**Locking kerbside mailbox on its own post**

**Who and why**
- Homeowners on rural and suburban roads who lose mail to theft.
- The carrier delivers from a vehicle, without a key. The owner empties the box with a key, standing away from the traffic.

**Mail**
- Takes letters, a 318 × 241 mm postal envelope up to 12 mm thick, and a 219 × 137 × 41 mm carton.
- Stores at least 25 litres and 200 N of mail.
- The carrier can collect outgoing letters up to 241 × 105 mm without a key. A red flag announces them, stays up by itself and lowers with 9 N at most.

**Security**
- At no position of the delivery door may a 30 mm ball pass from the street to the stored mail. Fishing with a sticky line should fail.
- Any locksmith can replace the lock from stock.

**Use and loads**
- The delivery door opens and shuts with 22 N at most, and stays put at both ends.
- 150 N at the free edge of either open door, or of the locked one; 50 N on the flag.
- A 40 m/s gust on the side, without damage.
- Outdoors all year: rain, sun, road salt. Mail stays dry.

**Fit**
- Lower edge of the delivery opening 1,040 to 1,145 mm above the road.
- Ground: four 1/2 in anchors on 101.6 × 254 mm. The box must also fit other posts with four 3/8 in bolts on that pattern.
- Box, shut and flag down: at most 380 wide, 700 high, 640 deep (mm).
- At most 60 kg with post; two people install it.

**Business**
- 1,500 a year. Premium: strength comes before price.
- Made by a small sheet-metal shop. There is no money for press dies, and its brake can't fold a deep, narrow U.

## Design

## What the brief comes down to

The hard demand is a contradiction: a 41 mm carton must get in, yet a 30 mm ball must never find a way through. Any fixed passage that takes the carton also takes the ball, so the passage has to change as the door moves.

Load cases:
- **Gust:** 0.5 × 1.2 × 40² = 960 Pa; × 0.34 m² of side × 1.2 = about 400 N. I put it at one point, as a shoulder would.
- **Foot of the post:** 400 N × 0.96 m = 384 N m.
- **Doors:** 150 N at the free edge.

## Letting mail in but not hands

| Option | Result |
|---|---|
| Fixed slot and chute | Must be over 41 high for the carton, so it passes the ball. Out. |
| Plain door, with a linked flap over the store | Can work, but adds a pivot and a link, and mail can lie on the flap. |
| Tray fixed to the door, turning past a curved baffle | One moving body on one hinge. Chosen. |

The door hinges at its bottom edge and opens 100°. An outgoing pocket is welded to its back, and a hopper tray to the pocket. Open, the tray offers 267 mm of width and about 322 mm of length, enough for the envelope. Shutting the door tips the mail off the tray's tail into the store.

The carton sets the height of the tray's lip. Tipped by the bent tail, it swings its corner √(96² + 128²) = 160 mm from the pin, under an opening of 165. With the lip 5 mm higher this would be √(96² + 133²) = 164, and a 2 mm bulge would jam it.

The tail is bent 25°. Its edge runs at 219 mm radius and starts 56° below the pin. The baffle has three flat faces, 235 mm from the pin to mid-sheet, and starts 19° below it. The tail therefore reaches the baffle after 37° of travel, soon after the tray's lip leaves the opening. A straight tray of the same reach would start 76° below the pin and arrive only at 57°, leaving a way open in between.

I could instead carry the baffle lower. But an envelope standing on the floor ribs reaches to 83 mm below the pin. The baffle's edge, 78 below, just lets it topple underneath.

The tail passes the baffle with 15 to 20 mm to spare. The widest way is about 23 mm: past hood and lip near 23°, and past the tail near 34°. Eleven fingers on the tail's edge are there to strip a letter off a line.

## A door that stays put at 22 N

Door, pocket and hopper weigh about 4.9 kg by estimate, centred 37 mm behind and 47 above the pin. This weight holds the door shut, passes over centre at 38° and then holds it open, so no spring is needed.

- **Opening:** weight 1.78 N m + magnet 10 N × 0.171 m = 3.5 N m. That is 20 N at mid-lip and 21.4 N at the lip's lower edge.
- **Shutting:** 2.5 N m / 0.175 m = 14 N.

The magnet can't be stronger. Two hems on the hopper's cheeks stop the door against rubber bumpers under the roof. They fold outward, leaving the mail its full width. The hopper is 281 mm over the hems and feeds through an opening of 283.

## Emptying it from behind

A rear door hinged at its top would have to be held up while both hands are busy, and one hinged at its side can swing in the wind. Hinged at the bottom and carried level by two slotted stays, it makes a shelf. It uses the same piano hinge as the front.

The pins of each stay draw 3.4 mm closer near 13° open. The slots run on 7 mm for this, which leaves nearly 4 mm for error in welding the lugs. Slots that ran on 4 mm would leave only 1, and lugs and lock bar would need a welding jig.

A stock five-pin cam lock turns a hook up through a slot in a lock bar. The hook reaches 7.5 mm over the slot's end, so lifting the bar away doesn't free it. The slot is 53 mm long, so that a stock lock's straight cam passes too; one of 43 would end 7.5 mm inside the edge of a cam 22 wide.

## Walls, post and mass

A 400 N point load beside a clamped edge gives at most 400/π = 127 N mm per mm. In 3.4 mm sheet that is 6 × 127 / 3.4² = 66 MPa; in 1.9 mm it is 211, against a yield taken as 140. The walls are therefore 3.4. Floor and doors are 3.4 too, and panels and hopper 1.9.

Roof and both walls would make just the U that the brake can't fold. The left wall is a separate plate, butt welded 20 mm below the roof's top and ground flush.

The post is a 101.6 mm square aluminium tube with a 4.8 wall. Stress at its foot is 384 N m / 57,000 mm³ = 7 MPa; welded 6063-T6 yields above 50. Post and plates weigh 6.6 kg; the same sections in steel would add about 13 kg and take the whole past 60.

## Pieces and how the shop makes them

| Pieces | Material | Process and what it asks |
|---|---|---|
| Shell, left side | galvanised steel 3.4 | laser, brake, weld; holes clear of bends |
| Front and rear panels | galvanised steel 1.9 | laser, brake; reliefs where flanges meet |
| Floor | galvanised steel 3.4 | turret punch with rib tool, brake; ribs clear of bolts |
| Both doors, drip ledge, lock bar and its gussets, stay lugs | galvanised steel 3.4 | laser, brake where bent, weld |
| Hopper, pocket, baffle, rain lip | galvanised steel 1.9 | laser, brake, weld; hopper hems folded first |
| Hook cam | stainless 304, 4.8 | laser, tumble |
| Flag | stainless 304, 3.4 | laser, one bend, tumble, red powder |
| Stays | stainless 304, 1.9 | laser, edges brushed |
| Flag and stay bushes | brass C360 | turned from bar |
| Post tube | aluminium 6063-T6 | sawn extrusion |
| Post plates | aluminium 6061-T6 | laser, weld; holes wider than the plate is thick |

Laser and brake need no dies of their own for these shapes.

**Bought:** piano hinges, lock, clip and key, magnet strips, bumpers, sealant, stainless rivets, and all screws, bolts, nuts and washers.

## Coat first, rivet after

A fully welded box could not be coated properly inside. Each weldment is powder coated alone, then riveted through 3.6 mm holes that leave room for the coat.

1. Weld and coat the post, the box's weldments and the floor.
2. Feed the hopper through the front panel and rivet its hinge to the sill.
3. Fit the lock to the rear door, hook it into the rear panel, and bolt on the stays.
4. Rivet floor and rear panel into the shell; fit the flag.
5. Rivet in the front; seal both panels under the roof.
6. On site, bolt the box to the post through the rear door.

## Check against the brief

- **Envelope and carton:** both fit the tray and the 137 mm gap under the baffle. The carton can bulge by 7 mm and still pass: √(103² + 128²) = 164, under 165. Sliding off every time: to be tested.
- **Store:** missed with stiff envelopes, one of which can block the door at 6 litres, as told below. By volume it is met: 310 × 492 × 222 mm below the tail is 34 litres. The 200 N on the floor is to be tested.
- **Outgoing letters:** met; the pocket is 254 wide and about 128 deep, for letters of 241 × 105.
- **30 mm ball:** met; a ball of about 25 mm just passes between two fingers, at the widest place. Beside the hopper the gap is 20.
- **Fishing:** to be tested.
- **Lock:** met by size. The 19 × 16 mm double-D hole is standard, and any stock lock with this one's 28.6 mm body can bring its own straight cam, up to 22 wide and 36 to 45 long. Upright, this needs 11 mm of slot to one side of the lock, where there are 13.5; turning, it needs √(46² − 30²) = 35 to the other, where there are 39.5. The straight cam's hold against prying is to be tested.
- **Delivery door force:** to be tested. The sums give 21.4 N at worst with the pocket empty, which leaves only 0.1 N m for hinge friction and outgoing letters. A magnet 10% too strong takes more than that, so a weaker one must go in once a catch holds the door. Staying put is met at both ends by weight, but missed in a gust, which can pull the door open, as told below.
- **Flag:** stays up by its own weight. Lowering takes 0.6 N plus washer friction: to be tested, as is the 50 N load.
- **150 N on the delivery door:** to be tested. By estimate the pocket yields at about 170 N.
- **150 N on the rear door:** missed, as only the lock bar is proved, and that only with the load at mid-edge. Open, each stay pulls 236 N and bends its end of the bar with 7 N m. The last 24 mm of the bar alone would see 150 MPa against 140, so a gusset is welded over each lug. It is 14.8 mm across at its narrowest and sees 6 × 7,000 / (3.4 × 14.8²) = 56 MPa. What the 1.9 mm rear panel then bears has to be worked out, and the door tested. At a corner of the door, the 150 N falls almost wholly on one stay: gusset and panel need a sum for this too. Locked, the hook pulls on the bar with 150 × 220 / 209 = 158 N, which lock and panel have yet to be checked for.
- **Gust:** wall and post met by the sums above; the two anchors on the windward side see about 1.5 kN each. This bends the base plate with 6 × 1,500 × 76 / (76 × 12.7²) = 56 MPa, where welded 6061-T6 this thick yields at 80 or more, depending on the filler. The riveted box is to be tested.
- **Dry mail:** to be tested. Hood, ledge, rain lip, sealant, ribs and drains do the work; the doors have no gasket.
- **Sun and road salt:** not shown. The steel is galvanised and powder coated, but welding burns zinc off the seams, and stainless bolts meet the aluminium post. Primer and insulation there, and a powder that stands sunlight, have to be chosen, then proved in salt spray and under UV lamps.
- **Opening height:** met. With the 667 mm post tube the lower edge is at 1,092 mm, within 1,040 to 1,145, when the base plate is at road level, so the ground may lie 50 mm higher or lower. A 762 mm tube would put it at 1,187, 42 too high.
- **Ground and post patterns:** met; both are 101.6 × 254 mm, with 16 mm holes for the 1/2 in anchors and 11 mm holes for the 3/8 in bolts.
- **Size:** met; 342 wide over flag and rivet heads, 620 high, 572 deep, against 380, 700 and 640.
- **Mass:** met, about 49 kg by estimate, under 60. The box is 42 of this, for two people to lift.
- **Cost:** not costed. Whether the shop can make 1,500 a year has to be worked out from its times for bending, welding and riveting.

Weak spots; I accept only the first:
- A parcel over 45 mm thick can slide back on the tray, meet the top of the opening and keep the door from shutting. The brief asks for 41.
- A stiff envelope standing on a pile 40 mm deep can block the next opening. At 310 × 492 × 40 mm that is 6 of the 25 litres; does the buyer accept it?
- Full suction of about 680 Pa, a 34 m/s gust, could pull the delivery door open. It needs a catch that the carrier's fingers free, good for 3.5 × 960 / 680 = 4.9 N m.

## A gust opens the door, the rear panel isn't proved

The model that follows has no catch on the delivery door yet, and no stiffer rear panel, should the sum ask for one. Both hold up its release, and so does the buyer's answer on the envelope that blocks the door.

design.py (build123d, millimetres) builds the pieces and their assembly, and ends with product, the parts list, where each made piece names the folder of its shop programs. Its other words: bodies: what moves as one, the first standing still; joins: how the copies of a body hold; joints: a tree, each at 0 in the pose drawn; after: joints that move first; holds_by: the pair that keeps a setting, or hand, or load; stops: copies that meet at the end of a range; loops: pins that close a linkage; order: each copy with the way it comes from, and how far; show: about six seconds of the product at work; stands: false if it is held, hung or bolted down; mounted: what a wall, door or bench holds; comes_out: pulls right out; along: threaded on before the wire is fixed; in_place: wound, tied or threaded where it sits; carries: the load of its use; yearly: how many are made in a year; spec: the ratings, loads, sizes and flows of such a product; turn: leaves its place by turning. Part 1 of 2:

FILE: design.py
"""Rear-access locking mailbox with a hopper door and a flag, on a bolt-down post."""
from math import cos, radians, sin, sqrt, tan

from build123d import *


# Steel sheet; inside bend radii are one thickness, except on the flag and in the hopper's hems
T10, T14 = 3.4, 1.9  # 10 and 14 gauge
NOTCH = 3  # relief where two flanges meet
CORNER = 2 * T14 + NOTCH  # a flange ends so far short of the next one's outside
COAT = 0.2  # powder on two faces

# Post
POST_W, POST_L, POST_R = 101.6, 667, 1.5
POST_WALL = 4.8
PLATE_W, PLATE_L, PLATE_R, BASE_T = 152.4, 312, 8, 12.7
TOP_W, TOP_T, VENT_D = 254, 8, 19  # the top plate carries the floor close to the walls
BOLT_X, BOLT_Y = 101.6, 254  # the 4 x 10 inch mailbox post pattern, at the ground and under the box
ANCHOR_D = 16  # for 1/2 inch anchors
BOLT_HOLE = 11  # for M10 or 3/8 inch bolts

# Housing; heights count from the lower edge of the shell
BOX_W, BOX_H, BODY_D = 317.5, 620, 496  # BODY_D is over the front and rear panels
RECESS, HOOD = 14, 48  # the shell stands past each panel, and further at the top front
INNER_W, ROOF_Z, END_Y = BOX_W - 2 * T10, BOX_H - T10, BODY_D / 2 + RECESS
SHELL_CORNER = 2
SEAM_Z = BOX_H - 20  # so deep a U strikes the brake's ram: the left side is butt welded on and ground flush
FIT, ROOF_FIT, SEAL_D = 0.3, 0.8, 14  # room for the coat at each flange, and for sealant under the roof
PANEL_W, PANEL_TOP, PANEL_FLANGE = INNER_W - 2 * FIT, ROOF_Z - ROOF_FIT, 20
FLOOR_Z, FLOOR_NOSE = 24, 21  # top of the floor, and depth of its front flange
FLOOR_L, FLOOR_FLANGE_L, FLOOR_END_W = BODY_D - 2 * (T14 + FIT), BODY_D - 2 * PANEL_FLANGE - 2, 290
RIB_L, RIB_W, RIB_H, RIB_PITCH = 220, 6, 3.2, 25.4
RIB_YS = [i * RIB_PITCH for i in range(-8, 9) if abs(i) not in (4, 5, 6)]  # the floor stays flat round the bolts
DRAIN_D, DRAIN_IN = 6.4, 25
BOX_Z = BASE_T + POST_L + TOP_T + T10 - FLOOR_Z

# Rivets: six in each row; the left side has the same rows
RIVET_D, RIVET_N = 3.2, 6
RIVET_HOLE = RIVET_D + 0.2 + COAT  # all rivets are set after coating
PANEL_GRIP, FLOOR_GRIP = T10 + FIT + T14, T10 + FIT + T10
PANEL_RIVET_LOW, PANEL_RIVET_PITCH, FLOOR_RIVET_Z, FLOOR_RIVET_PITCH = 32, 104, 8, 84
RIVET_ROW = [i - (RIVET_N - 1) / 2 for i in range(RIVET_N)]
PANEL_RIVET_IN = 9.5
PANEL_RIVET_ZS = [PANEL_RIVET_LOW + i * PANEL_RIVET_PITCH for i in range(RIVET_N)]
FLOOR_RIVET_YS = [i * FLOOR_RIVET_PITCH for i in RIVET_ROW]
PANEL_RIVETS = [(s * (BODY_D / 2 - PANEL_RIVET_IN), z) for s in (-1, 1) for z in PANEL_RIVET_ZS]
FLOOR_RIVETS = [(y, FLOOR_RIVET_Z) for y in FLOOR_RIVET_YS]

# Piano hinge, 11 x 2 inch with 1/2 inch knuckles and a 1/8 inch pin, and the drip ledge that carries it
HINGE_L, KNUCKLE_L, KNUCKLE_R, KNUCKLE_GAP = 279.4, 12.7, 3.2, 1
LEAF_W, LEAF_T, HINGE_PIN_D = 25.4, 1.5, 3.2
HINGE_Y, HINGE_Z = -BODY_D / 2 - KNUCKLE_R, 428
HINGE_RIVET_PITCH, HINGE_RIVET_IN = 50.8, 18  # the hinge's stock pitch of 2 inches
HINGE_RIVETS = [(i * HINGE_RIVET_PITCH, HINGE_RIVET_IN) for i in RIVET_ROW]
LEDGE_W, LEDGE_L, LEDGE_SLOPE = 308, 32, 42
SILL_W, SILL_L, SILL_SLOPE = 282, 27, 10  # the part of the ledge that lies in the opening; it drains outward
SILL_UNDER, LEDGE_BEND = KNUCKLE_R + T10, LEDGE_SLOPE - SILL_SLOPE
SILL_START = KNUCKLE_R / cos(radians(SILL_SLOPE)) - SILL_UNDER * tan(radians(SILL_SLOPE))  # where the ledge meets the panel
MOUTH_H = 165  # the delivery opening, above the hinge pin
MOUTH_W, MOUTH_LOW, MOUTH_TOP = SILL_W + 1, HINGE_Z + Vector(SILL_START, -SILL_UNDER).rotate(Axis.Z, SILL_SLOPE).Y, HINGE_Z + MOUTH_H
MAGNET_L, MAGNET_H, MAGNET_T = 200, 12.7, LEAF_T  # with the hopper's weight, under 22 N at the lip

# Delivery door; heights count from the hinge pin
DOOR_W, DOOR_LOW, DOOR_TOP, DOOR_R = 305, KNUCKLE_R + KNUCKLE_GAP, 184, 6
DOOR_BACK = KNUCKLE_R - LEAF_T
LIP_OUT, LIP_H, LIP_R = 27, 21, 9
DOOR_OPEN = 100

# Outgoing pocket on the back of the door, and the hopper on the pocket; sizes count from the hinge pin, with the door shut
POCKET_W, POCKET_H, POCKET_TOP, POCKET_KNEE, POCKET_SLOPE = 254, 50, 158, 28, 35
HOPPER_W, HOPPER_TOP, HOPPER_KNEE = 267, 127, -37  # a 12.5 x 9.5 inch postal envelope lies in it
HOPPER_TAIL, HOPPER_BEND = 160, 25  # the tray's bent tail reaches the baffle as its lip leaves the opening
HOPPER_SEAM = 0.5  # weld gap between tail and cheek
HOPPER_Y = DOOR_BACK + T14 + POCKET_H
POCKET_LIP, HOPPER_LIP = 12, 20  # mail stays on the open door
POCKET_SIDE_LOW, POCKET_SIDE_TOP = POCKET_KNEE + T14 + NOTCH, POCKET_TOP - CORNER
CHEEK_LOW, CHEEK_TOP = HOPPER_KNEE + CORNER, HOPPER_TOP - CORNER
CHEEK_R, CHEEK_END = MOUTH_H - 4, -18  # the cheeks' arc runs through the opening, to this angle
FINGER_N, FINGER_PITCH, FINGER_H, FINGER_W = 11, 21, 16, 8

# Open stop: a hem on each cheek meets a rubber bumper under the roof; sizes count from the hinge pin, with the door open
BUMPER_W, BUMPER_L, BUMPER_H = 20, 30, 12
STOP_Y, STOP_L, STOP_R = 74, 52, 5
HEM_R, HEM_LEG = 1.6, 8  # folded outward, clear of the mail, and narrow enough to be fed through the opening
STOP_Z = ROOF_Z - HINGE_Z - BUMPER_H
HEM_X, HEM_Z = HOPPER_W / 2 + T14 + HEM_R, STOP_Z - T14 - HEM_R  # the centre of the fold

# Baffle behind the hopper: it walls off the store, a finger's room from the tail; an envelope on end topples under its lower edge
BAFFLE_R, BAFFLE_START, BAFFLE_BEND = 235, -19, 23  # three equal faces about the hinge pin, from this angle up to the roof

# Rear door, on the same piano hinge; its heights count from the pin, and the hinge's rivets also tie floor and rear panel
REAR_HINGE_Z = FLOOR_RIVET_Z + HINGE_RIVET_IN
REAR_DOOR_TOP, REAR_OPEN = 220, 90
REAR_GAP = 2 * KNUCKLE_R - LEAF_T - T10  # the shut door lies on a magnet strip, clear of the panel
HATCH_W, HATCH_LOW, HATCH_TOP, WINDOW_R = 276, 36, 233, 6
RAIN_LEG, RAIN_L, RAIN_SLOPE, RAIN_Z = 20, 17, 45, 261
BAR_L, BAR_H, BAR_D, BAR_R = 250, 25, 42, 4

# Two slotted stays carry the open rear door; each turns on a lug of the door and slides on a lug of the lock bar
LUG_W, LUG_REACH, LUG_HOLE, STAY_W, STAY_SPARE, STAY_LOW = 24, 27, 5.5, 18, 7, 70
STAY_BUSH_D, STAY_BUSH_BORE, STAY_BUSH_HEAD_D, STAY_BUSH_HEAD_H = 8, 5.2, 16, 1.5  # flanged, and bolted home on the lugs
STAY_SLOT = STAY_BUSH_D + 0.4
STAY_GAP = 0.7  # left by the bushes; at the lock bar a wave washer lies in it, and brakes the door
STAY_PINS = [(BODY_D / 2 + REAR_GAP - LUG_REACH, z) for z in (REAR_HINGE_Z + STAY_LOW, HATCH_TOP - LUG_REACH)]
DOOR_PIN, BAR_PIN = (Vector(y + HINGE_Y, z - REAR_HINGE_Z) for y, z in STAY_PINS)
STAY_SHUT, STAY_OPEN = ((BAR_PIN - DOOR_PIN.rotate(Axis.Z, -angle)).length for angle in (0, REAR_OPEN))

# Five-pin cam lock for the standard 3/4 x 5/8 inch double-D hole, and its hook cam
LOCK_D, LOCK_FLATS, LOCK_L, LOCK_PLAY, LOCK_TURN = 19, 16, 28.6, 0.5, 90  # LOCK_PLAY takes the coat
LOCK_HEAD_D, LOCK_HEAD_H, LOCK_DROP = 22, 3, 30  # LOCK_DROP is under the lock bar
PLUG_D, TAIL_D, TAIL_FLATS, TAIL_L, TAIL_PLAY = 12.7, 8, 6.4, 14, 0.3
CLIP_W, CLIP_T, CLIP_GAP = 28, 1, 14
KEY_T, KEY_W, KEY_L, KEY_BOW = 2, 7, 24, 24
CAM_T, CAM_W, CAM_HEEL, CAM_REACH, CAM_R = 4.8, 22, 13, 45, 5
CAM_TIP, CAM_PLAY, CAM_END_PLAY, CAM_LEAD = 21, 1.2, 2.5, 1.5  # CAM_TIP is the hook's, from the middle of the lock
CAM_SEAT = LOCK_L + TAIL_PLAY
SLOT_L, SLOT_W = 53, CAM_T + 2 * CAM_PLAY  # a stock lock's straight cam, up to CAM_W wide, also passes
SLOT_AT = (CAM_W / 2 + CAM_END_PLAY - SLOT_L / 2, T10 + REAR_GAP + T14 - CAM_SEAT - CAM_T / 2)

# Flag; FLAG_Y and FLAG_Z place its pivot, which is the lower screw
FLAG_Y, FLAG_Z, FLAG_TURN = -211, 547, 90
FLAG_L, FLAG_H, FLAG_ARM, FLAG_FOOT, FLAG_EDGE, FLAG_TAB, FLAG_R = 170, 78, 38, 58, 10, 17, 3
FLAG_T, FLAG_BEND = T10, 4.3  # thickness and inside radius
FLAG_SLOT_R, FLAG_HOLE = 36, 5.5
FLAG_SCREWS = [(FLAG_Y, FLAG_Z), (FLAG_Y, FLAG_Z + FLAG_SLOT_R)]
BUSH_D, BUSH_L, BUSH_CHAMFER = 11, 6, 0.3
M5_D, M5_PITCH = 5, 0.8  # the bushings are tapped, so that a nut locks each screw without pinching the flag
FLAG_GAPS = (0.7, 0.2)  # under the heads: the pivot presses its wave washer, the stop screw lets the flag run

# Washers: bore, outside, thickness. Nuts: thread, across flats, hexagon, whole height. Bolts: thread, length, across flats, head
NYLON_M5, WAVE_M5, SERRATED_M8, WASHER_M10 = (5.3, 10, 1), (5.3, 10, 0.5), (8.4, 15, 0.8), (10.5, 20, 2)
NYLON_M8, WAVE_M8 = (8.4, 16, 1.6), (8.4, 16, 0.5)
NUT_M5, NUT_M8, NUT_M10 = (5, 8, 4.7, 6.2), (8, 13, 6.8, 6.8), (10, 16, 8.4, 11.4)
BOLT_M5, BOLT_M10 = (5, 20, 8, 3.5), (10, 30, 16, 6.4)
STAY_BUSH_L = STAY_GAP + NYLON_M8[2] + T14


def polar(length, angle):
    return Vector(length, 0).rotate(Axis.Z, angle)


def when_shut(y, z):
    """Where a point of the open hopper lies once the door is shut."""
    return Vector(y, z).rotate(Axis.Z, -DOOR_OPEN)


# Middle lines of the bent sections, from corner to corner
def channel(width, height, t):
    return [(-(width - t) / 2, height), (-(width - t) / 2, t / 2), ((width - t) / 2, t / 2), ((width - t) / 2, height)]


def flange(face, edge, t, depth):
    """A bend at one edge of a sheet that lies on x = face, with a leg toward +x."""
    inward = -1 if edge > 0 else 1
    return [(face + t / 2, edge + inward * depth), (face + t / 2, edge + inward * t / 2), (face + depth, edge + inward * t / 2)]


WALL_X, ROOF_MID = (BOX_W - T10) / 2, BOX_H - T10 / 2
SHELL_PATH = [(-WALL_X, SEAM_Z), (-WALL_X, ROOF_MID), (WALL_X, ROOF_MID), (WALL_X, 0)]
FLOOR_PATH = [(x, FLOOR_Z - z) for x, z in channel(PANEL_W, FLOOR_Z, T10)]
FLOOR_END, FLOOR_MID = (FLOOR_L - T10) / 2, FLOOR_Z - T10 / 2
FLOOR_END_PATH = [(-FLOOR_END, FLOOR_Z - FLOOR_NOSE), (-FLOOR_END, FLOOR_MID), (FLOOR_END, FLOOR_MID), (FLOOR_END, 0)]
PANEL_PATH = channel(PANEL_W, PANEL_FLANGE, T14)
DOOR_MID, LIP_MID = DOOR_BACK - T10 / 2, DOOR_BACK - LIP_OUT + T10 / 2
DOOR_PATH = [(DOOR_MID, DOOR_LOW), (DOOR_MID, DOOR_TOP - T10 / 2), (LIP_MID, DOOR_TOP - T10 / 2), (LIP_MID, DOOR_TOP - LIP_H)]
LEDGE_KNEE = Vector(SILL_START - 1.5 * T10 * tan(radians(LEDGE_BEND / 2)), -KNUCKLE_R - T10 / 2)
LEDGE_PATH = [(SILL_L, LEDGE_KNEE.Y), LEDGE_KNEE, LEDGE_KNEE - polar(LEDGE_L, LEDGE_BEND)]
HOPPER_PATH = [(x, HOPPER_Y + y) for x, y in channel(HOPPER_W + 2 * T14, CHEEK_R, T14)]
TRAY_KNEE = Vector(HOPPER_Y + T14 / 2, HOPPER_KNEE)
TRAY_EDGE = TRAY_KNEE + polar(HOPPER_TAIL, HOPPER_BEND - 90)
TRAY_PATH = [TRAY_EDGE, TRAY_KNEE, *flange(HOPPER_Y, HOPPER_TOP, T14, HOPPER_LIP)[1:]]
POCKET_PATH = [(x, DOOR_BACK + y) for x, y in channel(POCKET_W + 2 * T14, POCKET_H + T14, T14)]
POCKET_END_L = (POCKET_H + T14 / 2 * (1 - sin(radians(POCKET_SLOPE)))) / cos(radians(POCKET_SLOPE))  # the end wall reaches the hopper
POCKET_BEND = Vector(DOOR_BACK + T14 / 2, POCKET_KNEE)
POCKET_FLOOR_PATH = [POCKET_BEND + polar(POCKET_END_L, -POCKET_SLOPE), POCKET_BEND, *flange(DOOR_BACK, POCKET_TOP, T14, POCKET_LIP)[1:]]
BAFFLE_PATH = [polar(BAFFLE_R / cos(radians(BAFFLE_BEND / 2)), BAFFLE_START + i * BAFFLE_BEND) for i in range(4)]
RAIN_PATH = [(T14 / 2, RAIN_LEG), (T14 / 2, 0), Vector(T14 / 2, 0) + polar(RAIN_L, -RAIN_SLOPE)]
BAR_PATH = [(-BAR_D, T10 / 2), (-T10 / 2, T10 / 2), (-T10 / 2, BAR_H)]
FLAG_END = FLAG_L - FLAG_EDGE - FLAG_T / 2
FLAG_PATH = [(-FLAG_EDGE, FLAG_T / 2), (FLAG_END, FLAG_T / 2), (FLAG_END, FLAG_TAB)]


def bent(path, t, inside=None):
    """The section of a sheet that is bent along a middle line."""
    with BuildSketch() as section:
        with BuildLine():
            FilletPolyline(*path, radius=(inside or t) + t / 2)
        trace(line_width=t)
    return section.sketch


def double_d(d, flats):
    with BuildSketch() as section:
        Circle(d / 2)
        Rectangle(flats, d, mode=Mode.INTERSECT)
    return section.sketch


def post_plate(width, t, hole):
    with BuildPart() as plate:
        with BuildSketch():
            RectangleRounded(width, PLATE_L, PLATE_R)
            with GridLocations(BOLT_X, BOLT_Y, 2, 2):
                Circle(hole / 2, mode=Mode.SUBTRACT)
            Circle(VENT_D / 2, mode=Mode.SUBTRACT)
        extrude(amount=t)
    return plate.part


def make_base_plate():
    return post_plate(PLATE_W, BASE_T, ANCHOR_D)


def make_top_plate():
    return post_plate(TOP_W, TOP_T, BOLT_HOLE)


def make_post_tube():
    with BuildPart() as tube:
        with BuildSketch():
            RectangleRounded(POST_W, POST_W, POST_R)
            Rectangle(POST_W - 2 * POST_WALL, POST_W - 2 * POST_WALL, mode=Mode.SUBTRACT)
        extrude(amount=POST_L)
    return tube.part


def shell_side():
    """Either side of the shell, up to the bend."""
    with BuildSketch() as side:
        Polygon((-END_Y, 0), (END_Y, 0), (END_Y, ROOF_Z - T10), (-END_Y - HOOD, ROOF_Z - T10), align=None)
        fillet(side.vertices().group_by(Axis.Y)[0], SHELL_CORNER)
        with Locations(*PANEL_RIVETS, *FLOOR_RIVETS):
            Circle(RIVET_HOLE / 2, mode=Mode.SUBTRACT)
    return side.sketch


def make_shell():
    with BuildPart() as shell:
        with BuildSketch(Plane.XZ.offset(-END_Y)):
            add(bent(SHELL_PATH, T10))
        extrude(amount=2 * END_Y + HOOD)
        with BuildSketch(Plane.YZ):
            add(shell_side())
            with Locations((-HOOD / 2, ROOF_Z)):
                Rectangle(2 * END_Y + HOOD, 2 * T10)
        extrude(amount=BOX_W, both=True, mode=Mode.INTERSECT)
        with BuildSketch(Plane.YZ):
            with Locations(*FLAG_SCREWS):
                Circle(FLAG_HOLE / 2)
        extrude(amount=BOX_W, mode=Mode.SUBTRACT)
    return shell.part


def make_left_side():
    with BuildPart() as side:
        with BuildSketch():
            add(shell_side())
            split(bisect_by=Plane.XZ.offset(-SEAM_Z))
        extrude(amount=T10)
    return side.part


def make_baffle():
    with BuildPart() as baffle:
        with BuildSketch(Plane.YZ):
            add(bent(BAFFLE_PATH, T14))
        extrude(amount=INNER_W / 2, both=True)
    return baffle.part


def rear_hinge_holes():
    with BuildSketch() as holes:
        with Locations(*[(x, FLOOR_RIVET_Z) for x, _ in HINGE_RIVETS]):
            Circle(RIVET_HOLE / 2)
    return holes.sketch


def make_floor():
    with BuildPart() as floor:
        with BuildSketch(Plane.XZ):
            add(bent(FLOOR_PATH, T10))
        extrude(amount=FLOOR_FLANGE_L / 2, both=True)
        with BuildSketch(Plane.YZ):
            add(bent(FLOOR_END_PATH, T10))
        extrude(amount=FLOOR_END_W / 2, both=True)
        for z, mode in ((FLOOR_Z, Mode.ADD), (FLOOR_Z - T10, Mode.SUBTRACT)):  # ribs keep the mail dry
            with BuildSketch(Plane.XY.offset(z)):
                with Locations(*[(0, y) for y in RIB_YS]):
                    SlotOverall(RIB_L + 2 * RIB_H, RIB_W + 2 * RIB_H)
            extrude(amount=RIB_H, taper=45, mode=mode)
        with GridLocations(BOLT_X, BOLT_Y, 2, 2):
            Hole(BOLT_HOLE / 2)
        with GridLocations(INNER_W - 2 * DRAIN_IN, FLOOR_L - 2 * DRAIN_IN, 2, 2):
            Hole(DRAIN_D / 2)
        with BuildSketch(Plane.YZ):
            with Locations(*FLOOR_RIVETS):
                Circle(RIVET_HOLE / 2)
        extrude(amount=BOX_W, both=True, mode=Mode.SUBTRACT)
        with BuildSketch(Plane.XZ):
            add(rear_hinge_holes())
        extrude(amount=-FLOOR_L, mode=Mode.SUBTRACT)
    return floor.part


def window(width, low, top, r):
    with BuildSketch() as opening:
        with Locations((0, (low + top) / 2)):
            Rectangle(width, top - low)
        fillet(opening.vertices().group_by(Axis.Y)[-1], r)
    return opening.sketch


def mouth():
    return window(MOUTH_W, MOUTH_LOW, MOUTH_TOP, T14)


def hatch():
    return window(HATCH_W, HATCH_LOW, HATCH_TOP, WINDOW_R) + rear_hinge_holes()


def end_panel(opening, foot):
    """A panel with its face on y = 0 and flanges toward +y at both sides, at the top and, with a foot, under the floor."""
    with BuildPart() as panel:
        with BuildSketch():
            add(bent(PANEL_PATH, T14))
        extrude(amount=PANEL_TOP - CORNER)
        if foot:  # a relief at each end of the foot
            Box(PANEL_W - 4 * T14, 2 * T14, 2 * CORNER, mode=Mode.SUBTRACT)
        with BuildSketch(Plane.YZ):
            for edge in (PANEL_TOP, 0) if foot else (PANEL_TOP,):
                add(bent(flange(0, edge, T14, PANEL_FLANGE), T14))
        extrude(amount=PANEL_W / 2 - CORNER, both=True)
        with BuildSketch(Plane.XZ):
            add(opening)
        extrude(amount=-T14, mode=Mode.SUBTRACT)
        with BuildSketch(Plane.YZ):
            with Locations(*[(PANEL_RIVET_IN, z) for z in PANEL_RIVET_ZS]):
                Circle(RIVET_HOLE / 2)
        extrude(amount=BOX_W, both=True, mode=Mode.SUBTRACT)
    return panel.part


def make_front_panel():
    return end_panel(mouth(), foot=True)


def make_rear_panel():
    return end_panel(hatch(), foot=False)

def make_roof_seal():
    """Sealant between a panel and the roof; it also fills both corner reliefs."""
    with BuildPart() as seal:
        with BuildSketch(Plane.XZ) as section:
            Rectangle(INNER_W, CORNER + ROOF_FIT, align=(Align.CENTER, Align.MIN))
            fillet(section.vertices().group_by(Axis.Y)[-1], T10)
            Rectangle(PANEL_W - 2 * CORNER, CORNER, align=(Align.CENTER, Align.MIN), mode=Mode.SUBTRACT)
        extrude(amount=-SEAL_D)
    return seal.part


def make_drip_ledge():
    with BuildPart() as ledge:
        with BuildSketch(Plane.YZ):
            add(bent(LEDGE_PATH, T10))
        extrude(amount=LEDGE_W / 2, both=True)
        with BuildSketch():
            with Locations((0, SILL_START)):
                Rectangle(LEDGE_W, SILL_L, align=(Align.CENTER, Align.MIN))
                Rectangle(SILL_W, SILL_L, align=(Align.CENTER, Align.MIN), mode=Mode.SUBTRACT)
            with Locations(*HINGE_RIVETS):
                Circle(RIVET_HOLE / 2)
        extrude(amount=-LEDGE_L, mode=Mode.SUBTRACT)
    return ledge.part


def make_delivery_door():
    with BuildPart() as door:
        with BuildSketch(Plane.YZ):
            add(bent(DOOR_PATH, T10))
        extrude(amount=DOOR_W / 2, both=True)
        fillet(door.edges().filter_by(Axis.Y).group_by(Axis.Z)[1], LIP_R)
        fillet(door.edges().filter_by(Axis.Y).group_by(Axis.Z)[0], DOOR_R)
    return door.part

def cheek():
    """A side of the hopper beyond its bend: x away from the door, y up."""
    root = HOPPER_Y + 2 * T14
    heel = (root, HOPPER_KNEE - (root - TRAY_KNEE.X) / tan(radians(HOPPER_BEND)))
    arc_start, arc_end = (sqrt(CHEEK_R**2 - CHEEK_TOP**2), CHEEK_TOP), polar(CHEEK_R, CHEEK_END)
    stop = [when_shut(STOP_Y + side * STOP_L / 2, HEM_Z) for side in (1, -1)]
    with BuildSketch() as side:
        with BuildLine():
            Polyline(arc_start, (root, CHEEK_TOP), heel, TRAY_EDGE, *stop, arc_end)
            RadiusArc(arc_end, arc_start, -CHEEK_R)
        make_face()
        fillet(side.vertices().group_by(Axis.Y)[-1].sort_by(Axis.X)[-1], STOP_R)
    return side.sketch


def tray_tail():
    """The tail, from its edge to the reliefs at its bend; its sides are stitch welded to the cheeks."""
    with BuildSketch() as tail:
        Rectangle(HOPPER_W - 2 * HOPPER_SEAM, HOPPER_TAIL - CORNER, align=(Align.CENTER, Align.MIN))
    return tail.sketch


def finger_gaps():
    """The notches between the round-ended anti-fishing fingers, at the tail's edge."""
    with BuildSketch() as gaps:
        Rectangle((FINGER_N + 1) * FINGER_PITCH - FINGER_W, 2 * FINGER_H)
        with Locations((0, FINGER_H + 1)), GridLocations(FINGER_PITCH, 0, FINGER_N, 1):
            SlotOverall(2 * FINGER_H, FINGER_W, rotation=90, mode=Mode.SUBTRACT)
    return gaps.sketch


def stop_hem():
    """The hem of the right cheek, as it stands with the door open."""
    with BuildPart() as hem:
        with BuildSketch(Plane.XZ.offset(-STOP_Y)):
            with BuildLine():
                fold = CenterArc((HEM_X, HEM_Z), HEM_R + T14 / 2, 0, 180)
                PolarLine(fold @ 0, HEM_LEG, -90)
            trace(line_width=T14)
        extrude(amount=STOP_L / 2, both=True)
        fillet(hem.edges().filter_by(Axis.X).group_by(Axis.Z)[0], STOP_R)
    return hem.part


def make_hopper():
    tail_plane = Plane(Pos(0, TRAY_EDGE.X, TRAY_EDGE.Y) * Rot(90 + HOPPER_BEND, 0, 0))
    with BuildPart() as hopper:
        with BuildSketch(Plane.XY.offset(TRAY_EDGE.Y)):
            add(bent(HOPPER_PATH, T14))
        extrude(amount=CHEEK_TOP - TRAY_EDGE.Y)
        with BuildSketch(Plane.YZ):
            add(cheek())
            with Locations((HOPPER_Y, CHEEK_LOW)):
                Rectangle(2 * T14, CHEEK_TOP - CHEEK_LOW, align=Align.MIN)
        extrude(amount=HOPPER_W, both=True, mode=Mode.INTERSECT)
        with BuildSketch(Plane.YZ):
            add(bent(TRAY_PATH, T14))
        extrude(amount=HOPPER_W / 2 - T14 - NOTCH, both=True)
        with BuildSketch(tail_plane):
            add(tray_tail())
        extrude(amount=T14 / 2, both=True)
        with BuildSketch(tail_plane):
            add(finger_gaps())
        extrude(amount=T14, both=True, mode=Mode.SUBTRACT)
        stop = Rot(-DOOR_OPEN, 0, 0) * stop_hem()
        add([stop, stop.mirror(Plane.YZ)])
    return hopper.part


def make_bumper():
    with BuildPart() as bumper:
        Box(BUMPER_W, BUMPER_L, BUMPER_H, align=(Align.CENTER, Align.CENTER, Align.MIN))
    return bumper.part


def pocket_side():
    """A side of the pocket beyond its bend: x away from the door, y up."""
    root = DOOR_BACK + 2 * T14
    with BuildSketch() as side:
        Polygon((root, POCKET_SIDE_LOW), (HOPPER_Y, POCKET_FLOOR_PATH[0].Y), (HOPPER_Y, POCKET_SIDE_TOP), (root, POCKET_SIDE_TOP), align=None)
        fillet(side.vertices().group_by(Axis.Y)[-1].sort_by(Axis.X)[-1], POCKET_LIP)
    return side.sketch


def make_pocket():
    with BuildPart() as pocket:
        with BuildSketch():
            add(bent(POCKET_PATH, T14))
        extrude(amount=POCKET_TOP, both=True)
        with BuildSketch(Plane.YZ):
            add(pocket_side())
            with Locations((DOOR_BACK, POCKET_SIDE_LOW)):
                Rectangle(2 * T14, POCKET_SIDE_TOP - POCKET_SIDE_LOW, align=Align.MIN)
        extrude(amount=POCKET_W, both=True, mode=Mode.INTERSECT)
        with BuildSketch(Plane.YZ):
            add(bent(POCKET_FLOOR_PATH, T14))
        extrude(amount=POCKET_W / 2 - T14 - NOTCH, both=True)
    return pocket.part


def hinge_leaf(first, side):
    """A leaf along +y, under the pin (side -1) or over it (side 1), with every other knuckle."""
    count = round(HINGE_L / KNUCKLE_L)
    with BuildPart() as leaf:
        with BuildSketch(Plane.YZ):
            Circle(KNUCKLE_R)
            with Locations((LEAF_W / 2, side * (KNUCKLE_R - LEAF_T / 2))):
                Rectangle(LEAF_W, LEAF_T)
        extrude(amount=HINGE_L / 2, both=True)
        with Locations(*[((i + 0.5) * KNUCKLE_L - HINGE_L / 2, 0) for i in range(first, count, 2)]):
            Box(KNUCKLE_L + 0.3, 2 * (KNUCKLE_R + KNUCKLE_GAP), 2 * KNUCKLE_R, mode=Mode.SUBTRACT)
    return leaf.part


def make_fixed_leaf():
    with BuildPart() as leaf:
        add(hinge_leaf(1, -1))
        Cylinder(HINGE_PIN_D / 2, HINGE_L, rotation=(0, 90, 0))
        with Locations(*HINGE_RIVETS):
            Hole(RIVET_HOLE / 2)
    return leaf.part


def make_door_leaf():
    with BuildPart() as leaf:
        add(hinge_leaf(0, -1), rotation=(90, 0, 0))
        Cylinder(HINGE_PIN_D / 2 + 0.1, HINGE_L, rotation=(0, 90, 0), mode=Mode.SUBTRACT)
    return leaf.part


def make_magnet():
    with BuildPart() as magnet:
        Box(MAGNET_L, MAGNET_T, MAGNET_H, align=(Align.CENTER, Align.MAX, Align.MIN))
    return magnet.part


def make_rain_lip():
    with BuildPart() as lip:
        with BuildSketch(Plane.YZ):
            add(bent(RAIN_PATH, T14))
        extrude(amount=LEDGE_W / 2, both=True)
    return lip.part


def make_lock_bar():
    with BuildPart() as bar:
        with BuildSketch(Plane.YZ):
            add(bent(BAR_PATH, T10))
        extrude(amount=BAR_L / 2, both=True)
        with BuildSketch():
            with Locations(SLOT_AT):
                Rectangle(SLOT_L, SLOT_W)
        extrude(amount=T10, mode=Mode.SUBTRACT)
        fillet(bar.edges().filter_by(Axis.Z).group_by(Axis.Y)[0], BAR_R)
    return bar.part


def make_gusset():
    """A corner plate on an end of the lock bar, over the stay's lug; it is cut clear of the bend."""
    nose, cut = BAR_R - BAR_D, 2 * T10 + NOTCH
    with BuildPart() as gusset:
        with BuildSketch(Plane.YZ):
            Polygon((nose, T10), (-cut, T10), (-T10, cut), (-T10, BAR_H), (-2 * T10, BAR_H), (nose, 2 * T10), align=None)
        extrude(amount=T10 / 2, both=True)
    return gusset.part


def make_rear_door():
    with BuildPart() as door:
        with BuildSketch():
            with Locations((0, (DOOR_LOW + REAR_DOOR_TOP) / 2)):
                RectangleRounded(DOOR_W, REAR_DOOR_TOP - DOOR_LOW, DOOR_R)
            with Locations((0, HATCH_TOP - LOCK_DROP - REAR_HINGE_Z)):
                add(double_d(LOCK_D + LOCK_PLAY, LOCK_FLATS + LOCK_PLAY), mode=Mode.SUBTRACT)
        extrude(amount=T10)
    return door.part


def make_stay_lug():
    with BuildPart() as lug:
        with BuildSketch():
            Circle(LUG_W / 2)
            Rectangle(LUG_W, LUG_REACH, align=(Align.CENTER, Align.MIN))
        extrude(amount=T10)
        Hole(LUG_HOLE / 2)
    return lug.part


def make_stay():
    with BuildPart() as stay:
        with BuildSketch():
            SlotArc(Edge.make_line((0, 0), (0, STAY_OPEN)), STAY_W)
            SlotArc(Edge.make_line((0, STAY_SHUT - STAY_SPARE), (0, STAY_OPEN)), STAY_SLOT, mode=Mode.SUBTRACT)
            Circle(STAY_SLOT / 2, mode=Mode.SUBTRACT)
        extrude(amount=T14)
    return stay.part


def make_stay_bush():
    with BuildPart() as bush:
        with BuildSketch():
            Circle(STAY_BUSH_D / 2)
        extrude(amount=STAY_BUSH_L)
        with BuildSketch(Plane.XY.offset(STAY_BUSH_L)):
            Circle(STAY_BUSH_HEAD_D / 2)
        extrude(amount=STAY_BUSH_HEAD_H)
        Hole(STAY_BUSH_BORE / 2)
    return bush.part


def make_lock_body():
    with BuildPart() as body:
        with BuildSketch():
            Circle(LOCK_HEAD_D / 2)
        extrude(amount=-LOCK_HEAD_H)
        chamfer(body.edges().sort_by(Axis.Z)[0], LOCK_HEAD_H / 2)
        with BuildSketch():
            add(double_d(LOCK_D, LOCK_FLATS))
        extrude(amount=LOCK_L)
        with BuildSketch(Plane.XY.offset(T10)):  # grooves for the clip, whose bow takes up what coat and sheet leave
            Rectangle(LOCK_D, LOCK_D)
            Rectangle(CLIP_GAP, LOCK_D, mode=Mode.SUBTRACT)
        extrude(amount=CLIP_T + 2 * COAT, mode=Mode.SUBTRACT)
        Hole(PLUG_D / 2 + 0.05)
        with BuildSketch(Plane.XY.offset(-LOCK_HEAD_H)):
            Circle(LOCK_FLATS / 2 + 0.05)
        extrude(amount=LOCK_HEAD_H / 2, mode=Mode.SUBTRACT)
    return body.part


def make_lock_plug():
    with BuildPart() as plug:
        with BuildSketch(Plane.XY.offset(-LOCK_HEAD_H)):
            Circle(LOCK_FLATS / 2)
        extrude(amount=LOCK_HEAD_H / 2)
        with BuildSketch(Plane.XY.offset(-LOCK_HEAD_H)):
            Circle(PLUG_D / 2)
        extrude(amount=LOCK_HEAD_H + CAM_SEAT)
        with BuildSketch(Plane.XY.offset(CAM_SEAT)):
            add(double_d(TAIL_D, TAIL_FLATS))
        extrude(amount=TAIL_L)
        with BuildSketch(Plane.XY.offset(-LOCK_HEAD_H)):
            Rectangle(KEY_T + 0.2, KEY_W + 0.2)
        extrude(amount=KEY_L, mode=Mode.SUBTRACT)
    return plug.part


def make_key():
    with BuildPart() as key:
        with BuildSketch(Plane.YZ):
            Rectangle(KEY_W, 2 * KEY_L)
            with Locations((0, -KEY_BOW / 2 - 2)):
                Circle(KEY_BOW / 2)
            with Locations((0, -0.8 * KEY_BOW)):
                Circle(2.5, mode=Mode.SUBTRACT)
            with Locations((KEY_W / 2, KEY_L / 2)), GridLocations(0, 4, 1, 5):  # a cut for each pin
                Rectangle(2, 2, rotation=45, mode=Mode.SUBTRACT)
        extrude(amount=KEY_T / 2, both=True)
    return key.part


def make_lock_clip():
    with BuildPart() as clip:
        with BuildSketch():
            with Locations((0, -CLIP_GAP / 4)):
                RectangleRounded(CLIP_W, CLIP_W, 3)
            with Locations((0, CLIP_W / 2 - LOCK_D / 2)):
                Rectangle(CLIP_GAP, CLIP_W, mode=Mode.SUBTRACT)
        extrude(amount=CLIP_T)
    return clip.part


def make_hook_cam():
    side, hook = CAM_W / 2, LOCK_DROP + T10 + CAM_PLAY
    with BuildPart() as cam:
        with BuildSketch() as outline:
            Polygon((-side, -CAM_HEEL), (side, -CAM_HEEL), (side, hook), (CAM_TIP, hook + CAM_LEAD),
                    (CAM_TIP, CAM_REACH), (-side, CAM_REACH), align=None)
            rows = outline.vertices().group_by(Axis.Y)
            fillet(rows[0] + rows[-1], CAM_R)
            add(double_d(TAIL_D + TAIL_PLAY, TAIL_FLATS + TAIL_PLAY), mode=Mode.SUBTRACT)
        extrude(amount=CAM_T)
    return cam.part


def flag_outline(length):
    """The flag about its pivot, with an arm of this length."""
    top = FLAG_H - FLAG_EDGE
    with BuildSketch() as flag:
        with Locations((-FLAG_EDGE, top)):
            Rectangle(FLAG_FOOT, FLAG_H, align=(Align.MIN, Align.MAX))
            Rectangle(length, FLAG_ARM, align=(Align.MIN, Align.MAX))
        fillet(flag.vertices().filter_by_position(Axis.X, -FLAG_EDGE, FLAG_FOOT), FLAG_R)
        Circle(FLAG_HOLE / 2, mode=Mode.SUBTRACT)
        SlotArc(Edge.make_circle(FLAG_SLOT_R, start_angle=90 - FLAG_TURN, end_angle=90), FLAG_HOLE, mode=Mode.SUBTRACT)
    return flag.sketch


def make_flag():
    with BuildPart() as flag:
        with BuildSketch(Plane.XZ):
            add(bent(FLAG_PATH, FLAG_T, FLAG_BEND))
        extrude(amount=FLAG_H, both=True)
        with BuildSketch():
            add(flag_outline(FLAG_L))
        extrude(amount=FLAG_TAB, mode=Mode.INTERSECT)
        fillet(flag.edges().filter_by(Axis.X).group_by(Axis.Z)[-1], FLAG_R)
    return flag.part


def make_bushing():
    with BuildPart() as bushing:
        with BuildSketch():
            Circle(BUSH_D / 2)
        extrude(amount=BUSH_L)
        chamfer(bushing.edges().filter_by(GeomType.CIRCLE), BUSH_CHAMFER)
        Hole(M5_D / 2)
    return bushing.part


def make_rivet(grip):
    head_r, head_h = 0.875 * RIVET_D, 0.6 * RIVET_D
    with BuildPart() as rivet:
        with BuildSketch(Plane.XZ):
            with Locations((0, 0), (0, -grip)):
                Ellipse(head_r, head_h)
            Rectangle(2 * head_r, grip, align=(Align.CENTER, Align.MAX), mode=Mode.SUBTRACT)
            Rectangle(RIVET_D, grip, align=(Align.CENTER, Align.MAX))
            split(bisect_by=Plane.YZ)
        revolve(axis=Axis.Z)
    return rivet.part


def make_washer(bore, outside, t):
    with BuildPart() as washer:
        with BuildSketch():
            Circle(outside / 2)
            Circle(bore / 2, mode=Mode.SUBTRACT)
        extrude(amount=t)
    return washer.part


def make_nut(d, flats, hexagon, height):
    with BuildPart() as nut:
        with BuildSketch():
            RegularPolygon(flats / 2, 6, major_radius=False)
        extrude(amount=hexagon)
        Cylinder(0.46 * flats, height, align=(Align.CENTER, Align.CENTER, Align.MIN))
        Hole(d / 2)
    return nut.part


def make_bolt(d, length, flats, head):
    with BuildPart() as bolt:
        with BuildSketch():
            RegularPolygon(flats / 2, 6, major_radius=False)
        extrude(amount=head)
        Cylinder(d / 2, length, align=(Align.CENTER, Align.CENTER, Align.MAX))
    return bolt.part


def make_flag_screw(d=M5_D, length=25, head_d=9.5, head=3.7):
    with BuildPart() as screw:
        Cylinder(head_d / 2, head, align=(Align.CENTER, Align.CENTER, Align.MIN))
        fillet(screw.edges().sort_by(Axis.Z)[-1], 2)
        Cylinder(d / 2, length, align=(Align.CENTER, Align.CENTER, Align.MAX))
        with Locations((0, 0, head)):  # cross recess
            Box(4.6, 1, head, mode=Mode.SUBTRACT)
            Box(1, 4.6, head, mode=Mode.SUBTRACT)
    return screw.part


# Places
BOX = Pos(0, 0, BOX_Z)
HINGE = BOX * Pos(0, HINGE_Y, HINGE_Z)
SILL = HINGE * Rot(SILL_SLOPE, 0, 0)
FRONT_FACE, REAR_FACE = BOX * Pos(0, -BODY_D / 2, 0), BOX * Pos(0, BODY_D / 2, 0) * Rot(0, 0, 180)
REAR_HINGE = BOX * Pos(0, -HINGE_Y, REAR_HINGE_Z)
REAR_LEAF = REAR_HINGE * Rot(-90, 0, 0)
LOCK = BOX * Pos(0, BODY_D / 2 + REAR_GAP + T10, HATCH_TOP - LOCK_DROP) * Rot(90, 0, 0)
BOLTS = [Pos(0, 0, BOX_Z + FLOOR_Z) * place for place in GridLocations(BOLT_X, BOLT_Y, 2, 2)]


def on_side(side, spots, out=0):
    """Places on the right (1) or left (-1) wall, with z pointing outward."""
    return [BOX * Location(Plane((side * (BOX_W / 2 + out), y, z), (0, side, 0), (side, 0, 0))) for y, z in spots]


LUGS = [place for side in (1, -1) for place in on_side(side, STAY_PINS, (BAR_L - BOX_W) / 2)]  # door and bar, right then left

if __name__ == "__main__":
    panel_rivet, floor_rivet, hinge_rivet = make_rivet(PANEL_GRIP), make_rivet(FLOOR_GRIP), make_rivet(T10 + LEAF_T)
    fixed_leaf, door_leaf, magnet, seal, bumper = make_fixed_leaf(), make_door_leaf(), make_magnet(), make_roof_seal(), make_bumper()
    bushing, flag_screw, nylon, small_nut = make_bushing(), make_flag_screw(), make_washer(*NYLON_M5), make_nut(*NUT_M5)
    lug, stay, stay_bush, stay_bolt = make_stay_lug(), make_stay(), make_stay_bush(), make_bolt(*BOLT_M5)
    gusset, stay_washer, stay_spring = make_gusset(), make_washer(*NYLON_M8), make_washer(*WAVE_M8)
    box_bolt, box_washer, box_nut = make_bolt(*BOLT_M10), make_washer(*WASHER_M10), make_nut(*NUT_M10)
    flag_face, under = BUSH_L + FLAG_T, -T10 - TOP_T - WASHER_M10[2]
    nylon_tops = on_side(1, FLAG_SCREWS, flag_face + NYLON_M5[2])
    on_leaf = [Pos(x, y, LEAF_T - KNUCKLE_R) for x, y in HINGE_RIVETS]
    assembly = Compound(children=[
        Pos(0, 0, 0) * make_base_plate(),  # Base plate-1
        Pos(0, 0, BASE_T) * make_post_tube(),  # Post tube-1
        Pos(0, 0, BASE_T + POST_L) * make_top_plate(),  # Top plate-1
        BOX * make_shell(),  # Shell-1
        BOX * Location(Plane.YZ.offset(-BOX_W / 2)) * make_left_side(),  # Left side-1
        HINGE * make_baffle(),  # Baffle-1
        BOX * make_floor(),  # Floor-1
        FRONT_FACE * make_front_panel(),  # Front panel-1
        REAR_FACE * make_rear_panel(),  # Rear panel-1

        *[face * Pos(0, 0, PANEL_TOP - CORNER) * seal for face in (FRONT_FACE, REAR_FACE)],  # Roof seal
        *[place * panel_rivet for side in (1, -1) for place in on_side(side, PANEL_RIVETS)],  # Panel rivet
        *[place * floor_rivet for side in (1, -1) for place in on_side(side, FLOOR_RIVETS)],  # Floor rivet
        *[REAR_LEAF * place * floor_rivet for place in on_leaf],  # Floor rivet
        SILL * make_drip_ledge(),  # Drip ledge-1
        *[place * fixed_leaf for place in (SILL, REAR_LEAF)],  # Fixed leaf
        *[SILL * place * hinge_rivet for place in on_leaf],  # Hinge rivet
        *[place * door_leaf for place in (HINGE, REAR_HINGE)],  # Door leaf
        HINGE * make_delivery_door(),  # Delivery door-1
        HINGE * make_hopper(),  # Hopper-1
        HINGE * make_pocket(),  # Pocket-1
        *[HINGE * Pos(side * HEM_X, STOP_Y, STOP_Z) * bumper for side in (1, -1)],  # Bumper
        FRONT_FACE * Pos(0, 0, MOUTH_TOP) * magnet,  # Magnet-1
        REAR_FACE * Pos(0, 0, HATCH_TOP) * magnet,  # Magnet-2
        BOX * Pos(0, BODY_D / 2, RAIN_Z) * make_rain_lip(),  # Rain lip-1
        BOX * Pos(0, BODY_D / 2 - T14, HATCH_TOP) * make_lock_bar(),  # Lock bar-1
        *[BOX * Pos(side * (BAR_L - T10) / 2, BODY_D / 2 - T14, HATCH_TOP) * gusset for side in (1, -1)],  # Gusset
        REAR_HINGE * Pos(0, KNUCKLE_R - LEAF_T, 0) * Rot(90, 0, 0) * make_rear_door(),  # Rear door-1
        LOCK * make_lock_body(),  # Lock body-1
        LOCK * make_lock_plug(),  # Lock plug-1
        LOCK * Pos(0, 0, T10) * make_lock_clip(),  # Lock clip-1
        LOCK * Pos(0, 0, CAM_SEAT) * make_hook_cam(),  # Hook cam-1
        LOCK * Pos(0, 0, CAM_SEAT + CAM_T) * make_washer(*SERRATED_M8),  # Cam washer-1

        LOCK * Pos(0, 0, CAM_SEAT + CAM_T + SERRATED_M8[2]) * make_nut(*NUT_M8),  # Cam nut-1
        LOCK * Pos(0, 0, -LOCK_HEAD_H) * make_key(),  # Key-1
        on_side(1, FLAG_SCREWS, BUSH_L)[0] * make_flag(),  # Flag-1
        *[place * bushing for place in on_side(1, FLAG_SCREWS)],  # Bushing
        *[place * nylon for place in on_side(1, FLAG_SCREWS, flag_face)],  # Nylon washer
        nylon_tops[0] * make_washer(*WAVE_M5),  # Wave washer-1
        *[place * Pos(0, 0, gap) * flag_screw for place, gap in zip(nylon_tops, FLAG_GAPS)],  # Flag screw
        *[place * Rot(180, 0, 0) * small_nut for place in on_side(1, FLAG_SCREWS, -T10)],  # Flag nut
        *[place * Pos(0, 0, -T10) * Rot(0, 0, turn) * lug for place, turn in zip(LUGS, (-90, 0, 90, 0))],  # Stay lug
        *[place * stay_spring for place in LUGS[1::2]],  # Stay spring
        *[place * Pos(0, 0, z) * stay_washer for place, z in zip(LUGS, 2 * (0, STAY_GAP))],  # Stay washer
        *[place * Pos(0, 0, STAY_BUSH_L - T14) * stay for place in LUGS[::2]],  # Stay
        *[place * stay_bush for place in LUGS],  # Stay bush
        *[place * Pos(0, 0, STAY_BUSH_L + STAY_BUSH_HEAD_H) * stay_bolt for place in LUGS],  # Stay bolt
        *[place * Pos(0, 0, -T10) * Rot(180, 0, 0) * small_nut for place in LUGS],  # Stay nut
        *[place * Pos(0, 0, z) * box_washer for z in (under, 0) for place in BOLTS],  # Box washer
        *[place * Pos(0, 0, WASHER_M10[2]) * box_bolt for place in BOLTS],  # Box bolt
        *[place * Pos(0, 0, under) * Rot(180, 0, 0) * box_nut for place in BOLTS],  # Box nut
    ])


GREY = "#a0a0a0 paint"


def copies(name, first, last):
    return [f"{name}-{i}" for i in range(first, last + 1)]


def made(name, material, finish=GREY, **more):
    return {name: {"folder": name.lower().replace(" ", "_"), "material": material, "finish": finish, **more}}


def put(names, way, travel):
    return {"put": names, "from": way, "travel": travel}


def tapped(length):
    return [{"male": False, "d": M5_D, "pitch": M5_PITCH, "from": [0, 0, 0], "to": [0, 0, length]}]


def on_lug(n):
    """A stay lug with all that is bolted to it."""
    return [f"Stay {name}-{n}" for name in ("lug", "washer", "bush", "bolt", "nut")]


def fit_stay(n, way):
    _, washers, bushes, bolts, nuts = map(list, zip(on_lug(2 * n - 1), on_lug(2 * n)))
    return [{"put": names, "path": [[way * x, 0, 0], [0, -60, 0]]}
            for names, x in (([f"Stay spring-{n}"], 3), (washers, 3), ([f"Stay-{n}"], 3), (bushes, 6), (bolts, 21), (nuts, -14))]


UP, DOWN, RIGHT, LEFT, FRONT, REAR = [0, 0, 1], [0, 0, -1], [1, 0, 0], [-1, 0, 0], [0, -1, 0], [0, 1, 0]
THROUGH_FRONT = [0, -600, 0]
STEEL = "galvanised steel DX51D"
STAINLESS, PLATE = "stainless steel 304", "aluminium 6061-T6"
PAINTED_RIVET = {"material": STAINLESS, "finish": GREY}
BRIGHT = {"material": STAINLESS, "finish": "stainless steel"}
PIANO_HINGE = {"bought": "piano hinge 279 x 51 x 1.5, stainless, reverse assembled, one leaf punched", "material": STAINLESS, "finish": GREY}
CAM_LOCK = {"bought": "five-pin cam lock 19 x 28.6, quarter turn", "material": "zinc", "finish": "chrome"}
STAYS = {"right stay": LUGS[:2], "left stay": LUGS[2:]}

product = {
    "name": "Rear-access locking mailbox on a post",
    "yearly": 1500,
    "pieces": {
        **made("Base plate", PLATE), **made("Post tube", "aluminium 6063-T6"), **made("Top plate", PLATE),
        **made("Shell", STEEL), **made("Left side", STEEL), **made("Baffle", STEEL),
        **made("Floor", STEEL), **made("Front panel", STEEL), **made("Rear panel", STEEL),
        **made("Drip ledge", STEEL), **made("Delivery door", STEEL), **made("Hopper", STEEL), **made("Pocket", STEEL),
        **made("Rain lip", STEEL), **made("Lock bar", STEEL), **made("Gusset", STEEL), **made("Rear door", STEEL),
        **made("Hook cam", STAINLESS, "stainless steel"),
        **made("Flag", STAINLESS, "#e81c26 paint"),
        **made("Bushing", "brass C360", "brass", threads=tapped(BUSH_L)),
        **made("Stay lug", STEEL), **made("Stay", STAINLESS, "stainless steel"), **made("Stay bush", "brass C360", "brass"),
        "Fixed leaf": PIANO_HINGE, "Door leaf": PIANO_HINGE,
        "Magnet": {"bought": f"self-adhesive magnet strip {MAGNET_L} x {MAGNET_H} x {MAGNET_T}, pull 10 N", "finish": "black plastic", "grams": 14},
        "Bumper": {"bought": f"self-adhesive rubber bumper {BUMPER_L} x {BUMPER_W} x {BUMPER_H}, 50 Shore A", "material": "rubber EPDM", "finish": "black rubber"},
        "Roof seal": {"bought": "outdoor silicone sealant, neutral cure, grey", "material": "silicone", "finish": "grey rubber"},
        "Lock body": CAM_LOCK,
        "Lock plug": {**CAM_LOCK, "threads": [{"male": True, "d": TAIL_D, "pitch": 1.25, "from": [0, 0, CAM_SEAT], "to": [0, 0, CAM_SEAT + TAIL_L]}]},
        "Lock clip": {"bought": "forked spring clip for a 19 mm cam lock", "material": "stainless spring steel 301", "finish": "stainless steel"},
        "Key": {"bought": "key for the five-pin cam lock", "material": "brass C260", "finish": "brass"},
        "Cam washer": {"bought": "serrated lock washer DIN 6798 A 8.4", **BRIGHT}, "Cam nut": {"bought": "ISO4032 M8", **BRIGHT},
        # Blind rivets ISO 15983 A2, 3.2 x 10 (3.2 x 12 in the floor); they are listed by their grip and drawn as set
        "Panel rivet": {"bought": f"RIVET {RIVET_D}x{PANEL_GRIP:g}", **PAINTED_RIVET},
        "Floor rivet": {"bought": f"RIVET {RIVET_D}x{FLOOR_GRIP:g}", **PAINTED_RIVET},
        "Hinge rivet": {"bought": f"RIVET {RIVET_D}x{T10 + LEAF_T:g}", **BRIGHT},
        "Flag screw": {"bought": "ISO7045 M5x25", **BRIGHT}, "Flag nut": {"bought": "ISO7040 M5", **BRIGHT},
        "Nylon washer": {"bought": "NYLON M5"}, "Wave washer": {"bought": "DIN137 M5", **BRIGHT},
        "Stay washer": {"bought": "NYLON M8"}, "Stay spring": {"bought": "DIN137 M8", **BRIGHT},
        "Stay bolt": {"bought": "ISO4017 M5x20", **BRIGHT}, "Stay nut": {"bought": "ISO7040 M5", **BRIGHT},
        "Box bolt": {"bought": "ISO4017 M10x30", **BRIGHT}, "Box washer": {"bought": "ISO7089 M10", **BRIGHT},
        "Box nut": {"bought": "ISO7040 M10", **BRIGHT},
    },
    "bodies": {
        "box": ["Base plate-1", "Shell-1"],
        "delivery door": ["Delivery door-1", "Door leaf-1", "Hopper-1", "Pocket-1"],
        "rear door": ["Rear door-1", "Door leaf-2", "Lock body-1", "Lock clip-1", *on_lug(1), *on_lug(3)],
        "right stay": ["Stay-1"],
        "left stay": ["Stay-2"],
        "plug": ["Lock plug-1", "Hook cam-1", "Cam washer-1", "Cam nut-1"],
        "key": ["Key-1"],
        "flag": ["Flag-1"],
    },
    "joins": [
        ["Post tube-1", "Base plate-1", "weld"], ["Post tube-1", "Top plate-1", "weld"],  # fillets all round
        ["Stay lug-1", "Rear door-1", "weld"], ["Stay lug-3", "Rear door-1", "weld"],  # fillets
        ["Stay lug-2", "Lock bar-1", "weld"], ["Stay lug-4", "Lock bar-1", "weld"],  # fillets
        ["Gusset-1", "Lock bar-1", "weld"], ["Gusset-2", "Lock bar-1", "weld"],  # fillets
        ["Left side-1", "Shell-1", "weld"],  # a butt seam, ground flush
        # Stitches of 20 at a pitch of about 70, listed as whole seams
        ["Drip ledge-1", "Front panel-1", "weld"], ["Lock bar-1", "Rear panel-1", "weld"],
        ["Baffle-1", "Shell-1", "weld"], ["Baffle-1", "Left side-1", "weld"],
        ["Pocket-1", "Delivery door-1", "weld"], ["Pocket-1", "Hopper-1", "weld"],
        ["Door leaf-1", "Delivery door-1", "weld"], ["Door leaf-2", "Rear door-1", "weld"], ["Rain lip-1", "Rear panel-1", "weld"],  # spot welds
        ["Magnet-1", "Front panel-1", "glue"], ["Magnet-2", "Rear panel-1", "glue"],
        ["Roof seal-1", "Front panel-1", "glue"], ["Roof seal-1", "Shell-1", "glue"],
        ["Roof seal-2", "Rear panel-1", "glue"], ["Roof seal-2", "Shell-1", "glue"],
        ["Bumper-1", "Shell-1", "glue"], ["Bumper-2", "Shell-1", "glue"],  # outdoor acrylic foam tape, on the primed coat
        ["Lock clip-1", "Lock body-1", "clamp"],
    ],
    "joints": [
        {"name": "deliver", "type": "hinge", "on": "box", "moves": "delivery door", "at": HINGE.position, "axis": RIGHT,
         "range": [0, DOOR_OPEN], "holds_by": ["Magnet-1", "Delivery door-1"]},  # its weight also holds it, both shut and open
        {"name": "collect", "type": "hinge", "on": "box", "moves": "rear door", "at": REAR_HINGE.position, "axis": LEFT,
         "range": [0, REAR_OPEN], "after": {"unlock": LOCK_TURN}, "holds_by": ["Hook cam-1", "Lock bar-1"]},
        *[{"name": stay, "type": "hinge", "on": "rear door", "moves": stay, "at": pins[0].position, "axis": RIGHT} for stay, pins in STAYS.items()],
        {"name": "unlock", "type": "hinge", "on": "rear door", "moves": "plug", "at": LOCK.position, "axis": FRONT,
         "range": [0, LOCK_TURN], "holds_by": ["Lock plug-1", "Lock body-1"]},
        {"name": "key", "type": "slide", "on": "plug", "moves": "key", "at": LOCK.position, "axis": REAR,
         "range": [0, KEY_L + 2], "comes_out": True},
        {"name": "signal", "type": "hinge", "on": "box", "moves": "flag", "at": on_side(1, FLAG_SCREWS, BUSH_L)[0].position, "axis": RIGHT,
         "range": [0, FLAG_TURN], "holds_by": ["Nylon washer-1", "Flag-1"]},
    ],
    "loops": [{"between": [stay, "box"], "type": "slot", "at": pins[1].position, "axis": RIGHT, "along": UP} for stay, pins in STAYS.items()],
    "stops": [
        {"joint": "deliver", "at": 0, "between": ["Delivery door-1", "Magnet-1"]},
        {"joint": "deliver", "at": DOOR_OPEN, "between": ["Hopper-1", "Bumper-1"]},
        {"joint": "deliver", "at": DOOR_OPEN, "between": ["Hopper-1", "Bumper-2"]},
        {"joint": "collect", "at": 0, "between": ["Rear door-1", "Magnet-2"]},
        {"joint": "collect", "at": REAR_OPEN, "between": ["Stay-1", "Stay bush-2"]},
        {"joint": "collect", "at": REAR_OPEN, "between": ["Stay-2", "Stay bush-4"]},
        {"joint": "signal", "at": 0, "between": ["Flag-1", "Flag screw-2"]},
        {"joint": "signal", "at": FLAG_TURN, "between": ["Flag-1", "Flag screw-2"]},
    ],
